We make infusion pumps and the disposables that run in them. Hospitals need a sterile, single-use 50 ml Luer lock syringe that nurses fill by hand and then clamp into our pump.

1. Supply 30 million a year, at a cost aim of €0.20 each before packing.
2. Deliver 50 ml, readable by eye to 1 ml and correct within 4% from half full upward. Allow at least 4 ml of extra draw for clearing air. The plunger must then stay in, even when pulled against a closed tip.
3. Leave no more than 0.2 ml behind. Air must clear easily with the tip up.
4. Connect to needles and lines through a male Luer lock to ISO 80369-7.
5. Fit our pump:
   - the clamp takes a barrel 30.0 to 31.5 mm across;
   - the slot takes a finger flange at the barrel's rear end, 3.0 to 3.4 mm thick and up to 54 mm across;
   - the drive head takes a round thumb plate 29.5 to 30.5 mm across and up to 3.2 mm thick;
   - a 4.5 mm thick fork enters behind the plate from one side, as far as its centre;
   - the thumb face may sit 30 to 125 mm behind the flange's rear face.
6. Run at 0.1 to 100 ml/h with no free play after filling. Start under 30 N and run under 15 N, without back pressure.
7. Withstand 2 bar against a blocked line, pushed by thumb or pump, without leaks or lasting damage. A pull against a closed tip must do no damage, wherever the fingers sit on the plate's rim.
8. Measure at most 190 mm long when empty, and weigh at most 50 g.
9. Work from 5 to 40 °C, for up to 24 hours. It must stand ethylene oxide sterilising and alcohol wipes, and contain no natural rubber latex.
10. The maker is a medical plastics and rubber moulder. Its clean room has no gluing or welding, and its assembly machines only push parts together in a straight line.

---

**What the pump and the hand ask**

The clamp sets the barrel's outside, so it nearly sets the bore too. With a 28 mm bore the piston area is 616 mm². The cases that follow, with friction taken near its 15 N limit, are:
- Blocked line at 2 bar: 0.2 × 616 = 123 N, or 138 N with friction.
- Closed tip, full vacuum: 0.101 × 616 = 62 N, or 76 N with friction.
- Slowest delivery: 1 ml is 1.62 mm of travel, so 0.1 ml/h is 0.16 mm an hour. Play of 0.2 mm would stop the flow for over an hour.

**Getting 50 ml inside a 31 mm clamp**

1. *Thin wall, 28 mm bore.* The wall is 1.2 mm at the front and about 1.6 mm near the mouth. The outside grows from 30.4 to 31.3 mm, within the clamp's range everywhere. A 2 mm wall would cut the front bore to 26.4 mm, lengthen the 50 ml stroke from 81 to 91 mm and add over 7 g to the barrel, or more than 200 tonnes of plastic a year. Pressure doesn't call for it: even at a tick, where 1.05 mm of wall is left, hoop stress at 2 bar is 0.2 × 14 / 1.05 = 2.7 MPa.

2. *Clear medical polypropylene.* It shows the liquid and stands ethylene oxide and alcohol. Polycarbonate is stiffer but costs more, and the cost aim rules it out where polypropylene is strong enough.

3. *Almost parallel bore.* It widens by only 0.05 mm a side toward the mouth, to free the moulding core. Over the 50 ml stroke it averages 28.03 mm, so the scale delivers 50.1 ml.

**Sealing without jerks or lost motion**

4. *Separate rubber piston.* A plunger with moulded plastic lips would save a piece. But a solid plastic ring squeezed by 0.3 mm a side strains 0.3 / 14 = 2.1%, which at 1,400 MPa is 30 MPa, about yield. A thinner lip would bend instead and press lightly. Synthetic polyisoprene at 50 Shore A takes the squeeze and contains no latex.

5. *Two rings, 11.3 mm apart.* The front ring holds the liquid; the rear one keeps air out and steadies the piston against tilting. Free, they are 28.7 and 28.6 mm across. At the rear stop, where the bore is widest, they are still squeezed by 0.31 and 0.26 mm a side. The waist between them clears the wall by 0.5 mm, so of the piston only the rings rub. They press with an estimated 70 N in total; at a friction coefficient of 0.1 on silicone oil, that is 7 N.

6. *Gripped head.* The rod's head is 1.6 mm thick near its edge and its groove in the rubber 1.4 mm. The rubber therefore stays tight on the head when the motion turns from filling to delivery. A screwed joint would need a turning step that the assembly machines lack; this one snaps on with a push.

**Emptying the last drop**

7. *Matching 15° cones.* The end wall rises to the outlet, so bubbles run to the tip. The piston's face has the same cone. A flat face would leave a cone of about 0.77 ml, nearly four times the limit. What remains is mainly the tip passage: 4.3 mm² × 10.8 mm = 0.05 ml.

8. *Luer lock.* The cone is 3.96 mm at its tip, tapers 6% and stands 2.2 mm past the collar. The two-start thread has a 5 mm lead. A countersink leads the hub's lugs in.

**A rod that fits the fork**

9. *Four ribs in a cross.* A solid 26.4 mm rod would weigh over 60 g, more than the whole syringe may. A tube with a 1.5 mm wall has 117 mm² of section against about 100 for the cross, and needs a long core. The 2 mm ribs have a second moment of about 2,800 mm⁴; pinned over 142 mm they bow out near π² × 1,400 × 2,800 / 142² = 1,900 N. Buckling by twisting comes first, near 1,400 / 2.8 × (1.95 / 13.2)² × 100 = 1,100 N, still far above 138 N.

10. *Slot open on one side.* The fork needs 4.5 mm; the slot is 5 mm high and runs 2 mm past the plate's centre. A 2.6 mm cross web beyond it and one tapering rib carry the plate. This rib is 3 mm thick up to 22 mm from the thumb face, and at the plate it reaches 12.5 mm from the axis. With 2 mm and 10.7 mm, a pull of 76 N on the slot side's rim would put 76 × 17.8 × 7.05 / 285 = 33 MPa on its edge, past yield. As drawn, the edge sees 76 × 18.5 × 7.9 / 634 = 18 MPa (285 and 634 mm⁴ are the second moments of web and rib together). The plunger turns freely, so the slot can be brought round to the fork.

11. *Rod length 142 mm.* It puts the thumb face 34 mm behind the flange when empty and 115 mm at 50 ml, inside the drive's range.

**Keeping the plunger in**

12. *Disc and bead.* A 27.7 mm disc on the rod meets a bead that narrows the mouth to 27.1 mm. A separate cap would add a piece and a step. The bead is two crescents that fade into the bore, so the mouth can spring oval as disc and core pass. Travel is 89.7 mm, 8.5 mm beyond the 50 ml mark.

13. *Flange.* It spans 51 mm and is 2.7 mm thick, or 3.2 mm over its grip ribs. Each wing takes 69 N at 22.4 mm from the axis. Where the root fillet ends, bending is 69 × 5.4 / (25.3 × 2.7² / 6) = 12 MPa.

**Making**

- Barrel: injection moulded over one long core, in a seamless cavity with 0.2° of draft outside. The thread core unscrews while jaws hold a 20-tooth ring at the collar's foot, so the barrel can't turn with it. The 51 ticks are 0.15 mm deep, shallow enough to strip. Pad printing colours them and adds "ml" and the numerals 10, 20, 30, 40 and 50, 4 mm high, each beside its long tick. The ink isn't modelled.
- Rod: injection moulded, parted along one rib plane, with 0.5° of draft. The slot opens along the pull; a slide forms the ridges inside the thumb face's rim.
- Piston: compression moulded and parted at its rear face, so no flash lies on the rings.
- Bought in: silicone oil, ink and packing. No bought piece goes into the syringe.

**Assembly**

1. Print and dry the barrels; oil the bores and pistons.
2. Push the piston over the rod's head until both its grooves snap home. Notches in the two discs that enter the piston let the air out.
3. Push the plunger into the mouth, past the bead, to the end wall.
4. Test glide and leakage, pack and sterilise.

**Check against the brief**

1. Supply: to be tested on the moulds' cycle times. Cost: not costed. Three moulded pieces, polypropylene, the thin wall and push assembly serve it.
2. Volume: met on nominal sizes, 50.1 ml with 1 ml ticks, 0.2% over where 4% is allowed. Reading by eye: to be tested with the printed numerals. Extra draw: met, 5.2 ml against 4 ml. Retention: to be tested; the bead should hold about 170 N, but only 85 N at the loose end of the tolerances, against 76 N. At 40 °C polypropylene is softer and could lose that margin, so the hold there must be worked out before release and, if it falls short, the bead raised or its tolerances tightened. The piston's grip on the rod's head under the same pull is to be tested too.
3. Residue: met, under 0.1 ml by geometry. Air clearing: to be tested.
4. Luer lock: sizes follow the standard; joint leakage, separation, unscrewing, overriding and stress cracking to be tested.
5. Pump fit: met on nominal sizes. The barrel is 30.4 to 31.3 mm across (30.0 to 31.5 allowed), the flange 3.2 mm thick (3.0 to 3.4) and 51 mm across (up to 54), the thumb plate 30 mm across (29.5 to 30.5) and 3 mm thick (up to 3.2). The slot is 5 mm high for the 4.5 mm fork, and the thumb face sits 34 to 115 mm behind the flange (30 to 125).
6. Free play: none by design between rod and piston. Forces: to be tested; estimated 10 N to start and 7 N running. Smooth flow at 0.1 ml/h: to be tested.
7. Leakage at 2 bar: to be tested. Push: to be tested. Estimated local peaks are 23 MPa in the wings and, with the thumb 5 mm off centre, 138 × 5.3 / (30 × 2.7² / 6) = 20 MPa in the plate and 15 MPa in the rib behind it, against a yield of about 30 MPa. The wings would start to yield near 180 N, or about 2.7 bar, and at 40 °C little of that margin may be left. This stays open: the peaks must be set against the yield at 40 °C, and the push tested there too. If the wings fall short, some of the 0.5 mm that goes to the grip ribs must go to the flange itself, as the pump's slot limits the whole. Pull: missed at the worst place. With all 76 N on the slot side's rim, the rib behind the plate sees 18 MPa, but the plate itself sees 76 × 14.1 / (30 × 2.7² / 6) = 29 MPa, about yield. That is the price of a slot open to the fork. Thickness alone can't be relied on to cure it: smooth, and at the full 3.2 mm that the drive head takes, the plate would still see 76 × 14.1 / (30 × 3.2² / 6) = 21 MPa. Before the rod is released, its plate must be made strong enough for such a pull to leave no damage at 40 °C, where polypropylene yields sooner. To be worked out is whether a stronger plastic can meet the cost aim and the alcohol wipes, or whether the fork is narrow enough for the slot to be closed at its two sides. The model doesn't have this strengthening yet.
8. Length: met, 171 mm of 190 mm. Mass: met by estimate, about 41 g of 50 g.
9. Sterilising, wiping and temperature: the materials suit them; glide at 5 °C and after 24 hours, and the ink's hold under alcohol wipes, to be tested. Latex: met.
10. Assembly: met, with straight pushes and no glue or welds.

design.py (build123d, millimetres) builds the pieces and their assembly, and ends with product, the parts list, where each made piece names the folder of its shop programs. Its other words: bodies: what moves as one, the first standing still; joins: how the copies of a body hold; joints: a tree, each at 0 in the pose drawn; holds_by: the pair that keeps a setting, or hand, or load; lifted: off the floor for this move; stops: copies that meet at the end of a range; order: each copy with the way it comes from, and how far; show: about six seconds of the product at work; stands: false if it is held, hung or bolted down; yearly: how many are made in a year; spec: the ratings, loads, sizes and flows of such a product.

FILE: design.py
"""50 ml Luer lock syringe for infusion pumps: barrel, plunger rod and piston, with the plunger fully in."""
from math import pi, radians, sqrt, tan

from build123d import *


CAPACITY = 50  # ml
BORE_R, BORE_L, WALL, END_WALL = 14, 123, 1.2, 1.5  # bore and wall at the front end
TUBE_DRAFT = 0.2  # degrees, outside
BORE_TAPER = 0.05  # a side, toward the mouth: frees the core, and keeps seal and dose even
SHOULDER_FILLET, BORE_FILLET, FLANGE_FILLET = 1, 0.6, 1.4
TUBE_R = BORE_R + WALL
ML = 1000 / (pi * BORE_R**2)  # travel for 1 ml
SLOPE = tan(radians(15))  # of the shoulder, the end wall and the piston's face
LEAD_IN, LEAD_IN_L = 0.6, 1.5  # at the mouth
BEAD_R, BEAD_Z, BEAD_LAND, BEAD_FILLET = 13.55, 6, 0.6, 0.4  # crest of the retaining bead
BEAD_IN, BEAD_OUT = 10, 45  # degrees, its ramps toward the mouth and toward the tip
BEAD_OFFSET, BEAD_ARC = 1.5, 120  # two crescents between the wings, which fade into the bore so that the mouth can spring oval

# Finger flange
FLANGE_R, FLANGE_T, WING_END, WING_CORNER = 25.5, 2.7, 21, 2.5
FLANGE_WAIST, WAIST_FILLET = 18.5, 25  # where the straight sides meet, and their blend
FLANGE_DRAFT = 1  # degrees, of its edge
WING_ANGLE = -45  # the wings lie on the diagonal of the mould
GRIP_R, GRIP_PITCH, GRIP_W, GRIP_H = 24.6, 2.2, 1.2, 0.5
GRIP_ARCS = 42, 54, 68, 88  # degrees, from the wing's end inward

# Male Luer lock, ISO 80369-7
TIP_Z, LUER_D, LUER_TAPER, LUER_L, LUER_PROUD = 137.2, 3.96, 0.06, 9, 2.2
OUTLET_R, INLET_R = 1.1, 1.25  # the two ends of the passage
THREAD_D, CREST_D, THREAD_LEAD, THREAD_STARTS = 8, 7, 5, 2  # right hand, pitch 2.5
CREST_W, FLANK = 0.4, 25  # the thread's section
MOUTH_R, MOUTH_L = 4.5, 0.9  # the collar's countersink, in which the thread runs out
LUER_FILLET = 0.3  # at the cone's tip and root, and round the collar
COLLAR_R, COLLAR_Z, FLOOR_Z = 4.9, TIP_Z - LUER_PROUD, TIP_Z - LUER_L
RIM_R, RIM_Z, RIM_ROOT, RIM_EDGE = 7.5, 133.6, 1.6, 0.9
TEETH, TEETH_R, TEETH_ROOT_R, TOOTH_LAND = 20, 7.3, 6.45, 0.4

# Graduation: a tick every so many ml, and its arc in degrees; these are also sunk
TICKS, TICK_R, TICK_DEPTH = {10: 32, 5: 25, 1: 17}, 0.4, 0.15
SCALE_ANGLE = WING_ANGLE - 55

# Piston; heights from its rear face
PISTON_L, WAIST_R, SKIRT_R = 15, 13.5, 13.7
RING_W, RING_RAMP, RING_FILLET, REAR_RING_Z, FRONT_RING_BACK = 0.4, 0.7, 0.3, 3, 0.5
FRONT_SQUEEZE, REAR_SQUEEZE = 0.35, 0.3  # of the rings by the bore
SHORE_A = 50  # the rings press about 70 N
HEAD_R, HEAD_L, HEAD_RISE, HEAD_LEAD = 11.4, 13.2, 0.5, 0.6  # the rod's head, which hooks in just behind the face
HEAD_GRIP = 0.2  # the head's groove is narrower than the head, so that no motion is lost
NECK_R, BARB_Z, GROOVE_FILLET = 10.2, 2.2, 0.3  # the sleeve's bore, and the rod's barb under the rear ring

# Plunger rod; heights from the thumb face
DRAFT = 0.5  # degrees, both ways from the parting plane YZ
ROD_L, RIB_R, RIB_T, RIB_FILLET, DISC_T, BACK_R = 142, 13.2, 2, 0.6, 1.6, 13.4
THUMB_R, THUMB_T, THUMB_RIM, THUMB_FILLET = 15, 3, 1.2, 0.5
RIDGES, RIDGE_PITCH, RIDGE_W, RIDGE_H = 13, 2, 0.8, 0.3
SLOT_X, SLOT_Z, SLOT_FILLET = 2, 8, 1.7  # end and ceiling of the drive slot
WEB_T, WEB_FILLET = 2.6, 1.2  # the web that closes the slot, for a pull on the plate's rim
FOOT_R, TAPER_Z = 12.5, 42  # the rib that runs down to the thumb plate
PROP_T, PROP_FROM, PROP_TO = 3, 2, 22  # the same rib is thicker from within the plate to above the foot, for a pull on the slot side's rim
STOP_R, STOP_Z = 13.85, 130  # the disc that meets the bead
STOP_LEAD = 0.5
GUIDE_Z = 100  # from here the ribs are as wide as the backing disc, to steady the drawn rod in the mouth
HEAD_PLAY = 0.2  # of the ribs in the piston
VENT_W = 1.2  # notches in head and barb

BARREL_Z = ROD_L + PISTON_L - BORE_L  # the piston's face lies on the end wall
ZERO_Z = BORE_L - FRONT_RING_BACK  # the scale starts at the front ring's leading edge
STROKE = STOP_Z - BARREL_Z - BEAD_Z - (STOP_R - BEAD_R) / tan(radians(BEAD_OUT))  # until the stop disc lands on the bead


def cone(r):
    """Rise of the end wall and of the piston's face, from the bore in to radius r."""
    return (BORE_R - r) * SLOPE


def tube(z):
    """Outside radius of the barrel at height z."""
    return TUBE_R + (BORE_L - z) * tan(radians(TUBE_DRAFT))


def fall(run):
    """Draft of the rod over a run along its pull."""
    return run * tan(radians(DRAFT))


def flange_outline():
    x, y = sqrt(FLANGE_R**2 - (WING_END / 2) ** 2), WING_END / 2
    with BuildSketch() as outline:
        with BuildLine():
            for s in (1, -1):
                ThreePointArc((s * x, -s * y), (s * FLANGE_R, 0), (s * x, s * y))
                Polyline((s * x, s * y), (0, s * FLANGE_WAIST), (-s * x, s * y))
        make_face()
        fillet(outline.vertices().filter_by(lambda v: abs(v.X) > TUBE_R), WING_CORNER)
        fillet(outline.vertices().filter_by(lambda v: abs(v.Y) > TUBE_R), WAIST_FILLET)
    return outline.sketch.rotate(Axis.Z, WING_ANGLE)


def near(section, *points):
    """The corners of a sketch that lie at these points."""
    return [section.vertices().sort_by_distance(point)[0] for point in points]


def lock_thread():
    """One start of the collar's thread, from within its floor to its run-out in the countersink."""
    z, depth = FLOOR_Z - MOUTH_L, (COLLAR_R - CREST_D / 2) / 2
    root_w = CREST_W + 2 * depth * tan(radians(FLANK))
    with BuildPart() as ridge:
        with BuildLine():
            Helix(THREAD_LEAD, COLLAR_Z + MOUTH_L - z, CREST_D / 2, center=(0, 0, z))
        with BuildSketch(Plane.XZ):
            with Locations((CREST_D / 2, z)):
                Polygon((0, -CREST_W / 2), (depth, -root_w / 2), (depth, root_w / 2), (0, CREST_W / 2), align=None)
        sweep(is_frenet=True)
    return ridge.part


def bead():
    """One crescent of the retaining bead, turned about an axis beside the barrel's."""
    depth = WALL / 2
    with BuildPart() as crescent:
        with BuildSketch(Plane.XZ.rotated((0, 0, -BEAD_ARC / 2))) as section:
            with Locations((BEAD_R + BEAD_OFFSET, BEAD_Z)):
                Polygon((0, 0), (0, -BEAD_LAND), (depth, -BEAD_LAND - depth / tan(radians(BEAD_IN))), (depth, depth / tan(radians(BEAD_OUT))), align=None)
            fillet(section.vertices().group_by(Axis.X)[0], BEAD_FILLET)
        revolve(axis=Axis.Z, revolution_arc=BEAD_ARC)
    return Pos(-BEAD_OFFSET, 0) * crescent.part


def make_barrel():
    shoulder_z, ring_z, mouth_r = BORE_L + END_WALL, BORE_L + cone(THREAD_D / 2), BORE_R + BORE_TAPER
    shoulder, tip, root = (TUBE_R, shoulder_z + cone(TUBE_R)), (LUER_D / 2, TIP_Z), ((LUER_D + LUER_TAPER * LUER_L) / 2, FLOOR_Z)
    rim = (COLLAR_R, RIM_Z - RIM_ROOT / 2), (RIM_R, RIM_Z - RIM_EDGE / 2), (RIM_R, RIM_Z + RIM_EDGE / 2), (COLLAR_R, RIM_Z + RIM_ROOT / 2)
    outline, thread, crescent = flange_outline(), lock_thread(), bead()
    with BuildPart() as barrel:
        # Tube, shoulder, lock collar with its rim, Luer cone, passage, end wall and lead-in
        with BuildSketch(Plane.XZ) as section:
            Polygon((mouth_r + LEAD_IN, 0), (tube(0), 0), shoulder, (COLLAR_R, shoulder_z + cone(COLLAR_R)), *rim,
                    (COLLAR_R, COLLAR_Z), (THREAD_D / 2, COLLAR_Z), (THREAD_D / 2, FLOOR_Z), root, tip,
                    (OUTLET_R, TIP_Z), (INLET_R, BORE_L + cone(INLET_R)), (BORE_R, BORE_L), (mouth_r, LEAD_IN_L), align=None)
            fillet(near(section, shoulder), SHOULDER_FILLET)
            fillet(near(section, (BORE_R, BORE_L)), BORE_FILLET)
            fillet(near(section, tip, root, *rim), LUER_FILLET)
        revolve(axis=Axis.Z)
        # Retaining bead
        with PolarLocations(0, 2, start_angle=WING_ANGLE + 90):
            add(crescent)
        # Toothed ring at the foot of the collar
        tooth = [Vector(TEETH_ROOT_R, 0).rotate(Axis.Z, -180 / TEETH), Vector(TEETH_R, -TOOTH_LAND / 2), Vector(TEETH_R, TOOTH_LAND / 2)]
        with BuildSketch(Plane.XY.offset(ring_z)):
            Polygon(*[p.rotate(Axis.Z, 360 * i / TEETH) for i in range(TEETH) for p in tooth], align=None)
            Circle(THREAD_D / 2, mode=Mode.SUBTRACT)
        extrude(amount=FLOOR_Z - ring_z)
        # Lock thread, and the countersink that leads the hub's lugs into it
        with PolarLocations(0, THREAD_STARTS):
            add(thread)
        with BuildSketch(Plane.XZ):
            with Locations((MOUTH_R, COLLAR_Z)):
                run = MOUTH_R - CREST_D / 2
                Polygon((-2 * run, -2 * MOUTH_L), (2 * run, 2 * MOUTH_L), (-2 * run, 2 * MOUTH_L), align=None)
        revolve(axis=Axis.Z, mode=Mode.SUBTRACT)
        # Finger flange and its grip ribs
        with BuildPart():
            extrude(outline, FLANGE_T, taper=FLANGE_DRAFT)
            Hole(TUBE_R)
        fillet(barrel.edges().sort_by_distance((tube(FLANGE_T), 0, FLANGE_T)).filter_by(GeomType.CIRCLE)[0], FLANGE_FILLET)
        with BuildSketch(Plane.XY.offset(FLANGE_T)):
            for i, arc in enumerate(GRIP_ARCS):
                with PolarLocations(0, 2, start_angle=WING_ANGLE):
                    SlotArc(Edge.make_circle(GRIP_R - i * GRIP_PITCH, start_angle=-arc / 2, end_angle=arc / 2), GRIP_W)
        extrude(amount=GRIP_H)
        # Graduation, as shallow round grooves
        steps = {ZERO_Z - ml * ML: max(step for step in TICKS if ml % step == 0) for ml in range(CAPACITY + 1)}
        for step, arc in TICKS.items():
            with BuildSketch(Plane.XZ.rotated((0, 0, SCALE_ANGLE - arc / 2))):
                with Locations([(tube(z) + TICK_R - TICK_DEPTH, z) for z in steps if steps[z] == step]):
                    Circle(TICK_R)
            revolve(axis=Axis.Z, revolution_arc=arc, mode=Mode.SUBTRACT)
    return barrel.part


def disc(r, z, lead=0, back=0):
    """A drafted disc of the rod with its underside at z; lead chamfers its front edge, back rounds its rear edge."""
    with BuildPart() as plate:
        with BuildSketch(Plane.XZ) as section:
            with Locations((0, z)):
                Rectangle(r, DISC_T, align=Align.MIN)
            if lead:
                chamfer(near(section, (r, z + DISC_T)), lead)
            if back:
                fillet(near(section, (r, z)), back)
        revolve(axis=Axis.Z)
        with BuildSketch(Plane.YZ):
            with Locations((0, z + DISC_T / 2)):
                Rectangle(3 * r, DISC_T)
        extrude(amount=2 * r, both=True, taper=DRAFT, mode=Mode.INTERSECT)
    return plate.part


def drive_slot():
    """The room between thumb plate and foot disc, open toward -x."""
    with BuildPart() as slot:
        with BuildSketch(Plane.YZ.offset(SLOT_X)):
            with Locations((0, (THUMB_T + SLOT_Z) / 2)):
                Rectangle(2 * THUMB_R, SLOT_Z - THUMB_T)
        extrude(amount=-2 * THUMB_R, taper=-DRAFT)
        fillet(slot.edges().filter_by(Axis.Y).group_by(Axis.X)[-1], SLOT_FILLET)
    return slot.part


def make_rod():
    web_x, foot_z, barb_z, head_z = SLOT_X + WEB_T, SLOT_Z + DISC_T, ROD_L + BARB_Z, ROD_L + HEAD_L
    neck_r = NECK_R - HEAD_PLAY
    with BuildPart() as ribs:
        # A cross; the pair of ribs that stands along the pull has draft
        with BuildSketch(Plane.XY.offset(THUMB_T / 2)) as cross:
            Rectangle(RIB_T, 2 * THUMB_R)
            for turn in (90, -90):
                Trapezoid(RIB_T, THUMB_R, 90 - DRAFT, rotation=turn, align=(Align.CENTER, Align.MIN))
            fillet(cross.vertices().sort_by_distance((0, 0))[:4], RIB_FILLET)
        extrude(amount=head_z)
        # The rib that carries the thumb plate is thicker near it
        with BuildSketch(Plane.YZ):
            with Locations((0, (PROP_FROM + PROP_TO) / 2)):
                Rectangle(PROP_T, PROP_TO - PROP_FROM)
        extrude(amount=THUMB_R, taper=DRAFT)
        # Its outline, which steps in under the piston
        with BuildSketch(Plane.XZ):
            Polygon((0, 0), (RIB_R, 0), (RIB_R, TAPER_Z), (BACK_R, GUIDE_Z), (BACK_R, ROD_L - DISC_T / 2), (neck_r, ROD_L - DISC_T / 2),
                    (neck_r, head_z - DISC_T / 2), (0, head_z - DISC_T / 2), align=None)
        revolve(axis=Axis.Z, mode=Mode.INTERSECT)
        # One rib tapers to the thumb plate
        with BuildSketch(Plane.XZ):
            Polygon((FOOT_R, 0), (THUMB_R, 0), (THUMB_R, TAPER_Z), (RIB_R, TAPER_Z), align=None)
        extrude(amount=RIB_T, both=True, mode=Mode.SUBTRACT)
    with BuildPart() as rod:
        # Thumb plate and foot, cut back to the cross web on one side
        with BuildSketch(Plane.XZ) as section:
            Polygon((0, 0), (THUMB_R, 0), (THUMB_R, THUMB_T), (RIB_R, THUMB_T), (RIB_R, foot_z), (0, foot_z), align=None)
            fillet(section.vertices().group_by(Axis.X)[-1], THUMB_FILLET)
            fillet(near(section, (RIB_R, THUMB_T)), WEB_FILLET)
        revolve(axis=Axis.Z)
        with BuildSketch(Plane.XZ):
            Polygon((web_x, THUMB_T), (web_x + THUMB_R, THUMB_T - fall(THUMB_R)), (web_x + THUMB_R, 2 * foot_z), (-THUMB_R, 2 * foot_z),
                    (-THUMB_R, foot_z - fall(THUMB_R)), (0, foot_z), (web_x, foot_z - fall(web_x)), align=None)
        extrude(amount=2 * THUMB_R, both=True, mode=Mode.SUBTRACT)
        add(ribs)
        add(drive_slot(), mode=Mode.SUBTRACT)
        # Ridges inside the rim of the thumb face
        with BuildSketch():
            Circle(THUMB_R - THUMB_RIM)
            with GridLocations(0, RIDGE_PITCH, 1, RIDGES):
                Rectangle(2 * THUMB_R, RIDGE_W, mode=Mode.SUBTRACT)
        extrude(amount=RIDGE_H, mode=Mode.SUBTRACT)
        # Stop disc, backing disc and barb
        add(disc(STOP_R, STOP_Z, lead=STOP_LEAD))
        add(disc(BACK_R, ROD_L - DISC_T))
        add(disc(HEAD_R, barb_z, lead=HEAD_LEAD, back=GROOVE_FILLET))
        # Head, which pushes and pulls the piston's face
        with BuildSketch(Plane.XZ) as section:
            Polygon((0, head_z - DISC_T - fall(HEAD_R)), (HEAD_R, head_z - DISC_T), (HEAD_R, head_z - HEAD_LEAD),
                    (HEAD_R - HEAD_LEAD, head_z), (0, head_z + HEAD_RISE), align=None)
            fillet(near(section, (HEAD_R, head_z - DISC_T)), GROOVE_FILLET)
        revolve(axis=Axis.Z)
        # Vents, which let the air out as the piston goes on
        with BuildSketch(Plane.XY.offset(ROD_L)):
            with PolarLocations(NECK_R, 2):
                Rectangle(HEAD_R, VENT_W, align=(Align.MIN, Align.CENTER))
        extrude(amount=PISTON_L, mode=Mode.SUBTRACT)
    return rod.part


def make_piston():
    front_r, rear_r, front_z = BORE_R + FRONT_SQUEEZE, BORE_R + REAR_SQUEEZE, PISTON_L - FRONT_RING_BACK
    hook_z, barb_top = HEAD_L - DISC_T + HEAD_GRIP, BARB_Z + DISC_T
    with BuildPart() as piston:
        # Skirt, rear ring, waist, front ring and face; then the cavity, with grooves for head and barb, and the lip
        with BuildSketch(Plane.XZ) as section:
            Polygon((NECK_R + HEAD_LEAD, 0), (SKIRT_R, 0), (SKIRT_R, REAR_RING_Z - RING_W / 2 - RING_RAMP),
                    (rear_r, REAR_RING_Z - RING_W / 2), (rear_r, REAR_RING_Z + RING_W / 2), (WAIST_R, REAR_RING_Z + RING_W / 2 + RING_RAMP),
                    (WAIST_R, front_z - RING_W - RING_RAMP), (front_r, front_z - RING_W), (front_r, front_z),
                    (SKIRT_R, PISTON_L + cone(SKIRT_R)), (0, PISTON_L + cone(0)),
                    (0, HEAD_L + HEAD_RISE), (HEAD_R - HEAD_LEAD, HEAD_L), (HEAD_R, HEAD_L - HEAD_LEAD),
                    (HEAD_R, hook_z), (NECK_R, hook_z), (NECK_R, barb_top + HEAD_R - NECK_R - HEAD_LEAD), (HEAD_R, barb_top - HEAD_LEAD),
                    (HEAD_R, BARB_Z), (NECK_R, BARB_Z), (NECK_R, HEAD_LEAD), align=None)
            fillet(section.vertices().filter_by(lambda v: v.X > BORE_R), RING_FILLET)
            fillet(near(section, *[(r, z) for r in (HEAD_R, NECK_R) for z in (hook_z, BARB_Z)]), GROOVE_FILLET)
        revolve(axis=Axis.Z)
    return piston.part


if __name__ == "__main__":
    barrel, rod, piston = make_barrel(), make_rod(), make_piston()
    assembly = Compound(children=[
        Location((0, 0, BARREL_Z), (0, 0, -90 - SCALE_ANGLE)) * barrel,  # Barrel-1
        Location((0, 0, 0)) * rod,  # Plunger rod-1
        Location((0, 0, ROD_L)) * piston,  # Piston-1
    ])

FULL, DRAWN = CAPACITY * ML, (CAPACITY + 2) * ML  # at the last tick, and with 2 ml of air to clear
MIDDLE = [TUBE_R, 0, BARREL_Z + BORE_L / 2]  # where the barrel is gripped
WING = Vector(GRIP_R - GRIP_PITCH, 0, BARREL_Z + FLANGE_T + GRIP_H).rotate(Axis.Z, WING_ANGLE - 90 - SCALE_ANGLE)  # where a finger lies
TIGHTEN = {"from": 0, "to": 270, "curve": [[0, 2], [220, 5], [250, 50], [270, 100]]}
LOOSEN = {"from": 270, "to": 0, "curve": [[270, 60], [250, 20], [220, 3], [0, 2]]}
RINGS = ["Piston-1", "Barrel-1"]
GLIDE, BREAKAWAY, SUCTION, BACK_PRESSURE = 7, 10, 4, 2  # N; the rings run on silicone oil
BAR, PUSH, PULL = 2, 138, 76  # the rating, and N on the rod: against a blockage at that pressure, and against a vacuum
PLUNGER = {"joint": "draw.slide", "grip": "Plunger rod-1", "hold": "Barrel-1", "source": "running friction worked; breakaway, suction and back pressure estimated"}
LUER = {"mate": "luer female lock", "hold": "Barrel-1", "at": [0, 0, BARREL_Z + TIP_Z], "by": ["Luer cones wedging"], "source": "usual values for ISO 80369-7"}

product = {
    "name": "50 ml Luer lock pump syringe",
    "yearly": 30_000_000,
    "pieces": {
        "Barrel": {"folder": "barrel", "material": "PP medical", "finish": "clear"},
        "Plunger rod": {"folder": "rod", "material": "PP medical", "finish": "translucent white plastic"},
        "Piston": {"folder": "piston", "material": "rubber", "finish": "#686363 rubber"},  # synthetic polyisoprene
    },
    "bodies": {"barrel": ["Barrel-1"], "plunger": ["Plunger rod-1", "Piston-1"]},
    "joins": [["Piston-1", "Plunger rod-1", "snap"]],
    # The plunger turns all round. A pull of about 170 N takes it over the bead and out; its range ends at the bead
    "joints": [{"name": "draw", "type": "turn-slide", "on": "barrel", "moves": "plunger", "at": [0, 0, BARREL_Z + ZERO_Z], "axis": [0, 0, -1],
                "range": {"slide": [0, STROKE]}, "holds_by": RINGS, "lifted": True}],
    "stops": [{"joint": "draw.slide", "at": 0, "between": RINGS},
              {"joint": "draw.slide", "at": STROKE, "between": ["Plunger rod-1", "Barrel-1"]}],
    "stands": False,  # held in the hand or in a pump
    "order": [{"put": ["Barrel-1"]},
              {"group": "plunger", "steps": [{"put": ["Plunger rod-1"]}, {"put": ["Piston-1"], "from": [0, 0, 1], "travel": 20}]},
              {"put": ["@plunger"], "from": [0, 0, -1], "travel": 130}],
    "show": [{"move": {"draw.slide": DRAWN}, "seconds": 2}, {"move": {"draw.slide": FULL}, "seconds": 0.5},
             {"move": {"draw.slide": 0}, "seconds": 3.5, "steady": True}],
    "spec": {
        "size": [None, None, 171], "mates": [["Barrel-1", "luer male lock"]],
        "wetted": ["Barrel-1", "Piston-1"], "meets": ["water", "ethanol"], "range_c": [5, 40], "bar": BAR,
        "shore_a": {"Piston-1": SHORE_A}, "lubricant": "medical silicone oil, 1000 cSt, 0.25 mg/cm2 at most on bore and piston",
        "flows": [{"of": "water", "bar": BAR, "in": [0, 0, BARREL_Z + BORE_L - FULL / 2], "out": [0, 0, BARREL_Z + TIP_Z - 1], "open": {"draw.slide": FULL}, "bore": 2}],
        "loads": [{"in": "Barrel-1", "bar": 3 * BAR},
                  *[{"on": "Plunger rod-1", "newtons": PUSH, "way": [0, 0, 1], "at": [x, 0, 0]} for x in (0, -THUMB_R / 3)],  # the thumb, also off centre
                  {"on": "Barrel-1", "newtons": PUSH / 2, "way": [0, 0, -1], "at": list(WING)},  # one of two fingers
                  {"on": "Plunger rod-1", "newtons": PULL, "way": [0, 0, -1], "at": [0, 0, 0]},
                  {"on": "Plunger rod-1", "newtons": PULL / 2, "way": [0, 0, -1], "at": [THUMB_RIM - THUMB_R, 0, THUMB_T]}],  # one of two fingers, on the slot's side
        "acts": [
            {"act": "lift", "mate": "blister pack", "grip": "Barrel-1", "at": MIDDLE, "from": 0, "to": 50,
             "curve": [[0, 0.4], [50, 0.4]], "source": "worked"},
            {"act": "luer lock: needle on", **LUER, **TIGHTEN},
            {"act": "syringe plunger: draw up", **PLUNGER, "from": 0, "to": DRAWN, "at": [0, -THUMB_R, THUMB_T / 2], "by": [RINGS, "suction"],
             "curve": [[0, 0], [0.5, BREAKAWAY + SUCTION], [2, GLIDE + SUCTION], [DRAWN, GLIDE + SUCTION]]},
            {"act": "syringe plunger: clear air", **PLUNGER, "from": DRAWN, "to": FULL, "at": [0, 0, 0], "by": [RINGS],
             "curve": [[DRAWN, 0], [DRAWN - 0.5, BREAKAWAY], [DRAWN - 1.5, GLIDE], [FULL, GLIDE]]},
            {"act": "luer lock: needle off", **LUER, **LOOSEN},
            {"act": "luer lock: line on", **LUER, **TIGHTEN},
            {"act": "spring clamp: seat in the pump", "mate": "syringe pump", "grip": "Barrel-1", "at": MIDDLE, "from": 0, "to": 30,
             "by": ["the pump's clamp and flange slot"], "curve": [[0, 0.5], [22, 0.5], [30, 15]], "source": "estimated"},
            {"act": "syringe plunger: deliver", **PLUNGER, "from": FULL, "to": 0, "at": [0, 0, 0], "by": [RINGS, "back pressure"],
             "curve": [[FULL, 0], [FULL - 0.5, BREAKAWAY + BACK_PRESSURE], [FULL - 2, GLIDE + BACK_PRESSURE], [0.5, GLIDE + BACK_PRESSURE], [0, 25]]},
            {"act": "luer lock: line off", **LUER, **LOOSEN},
        ],
    },
}
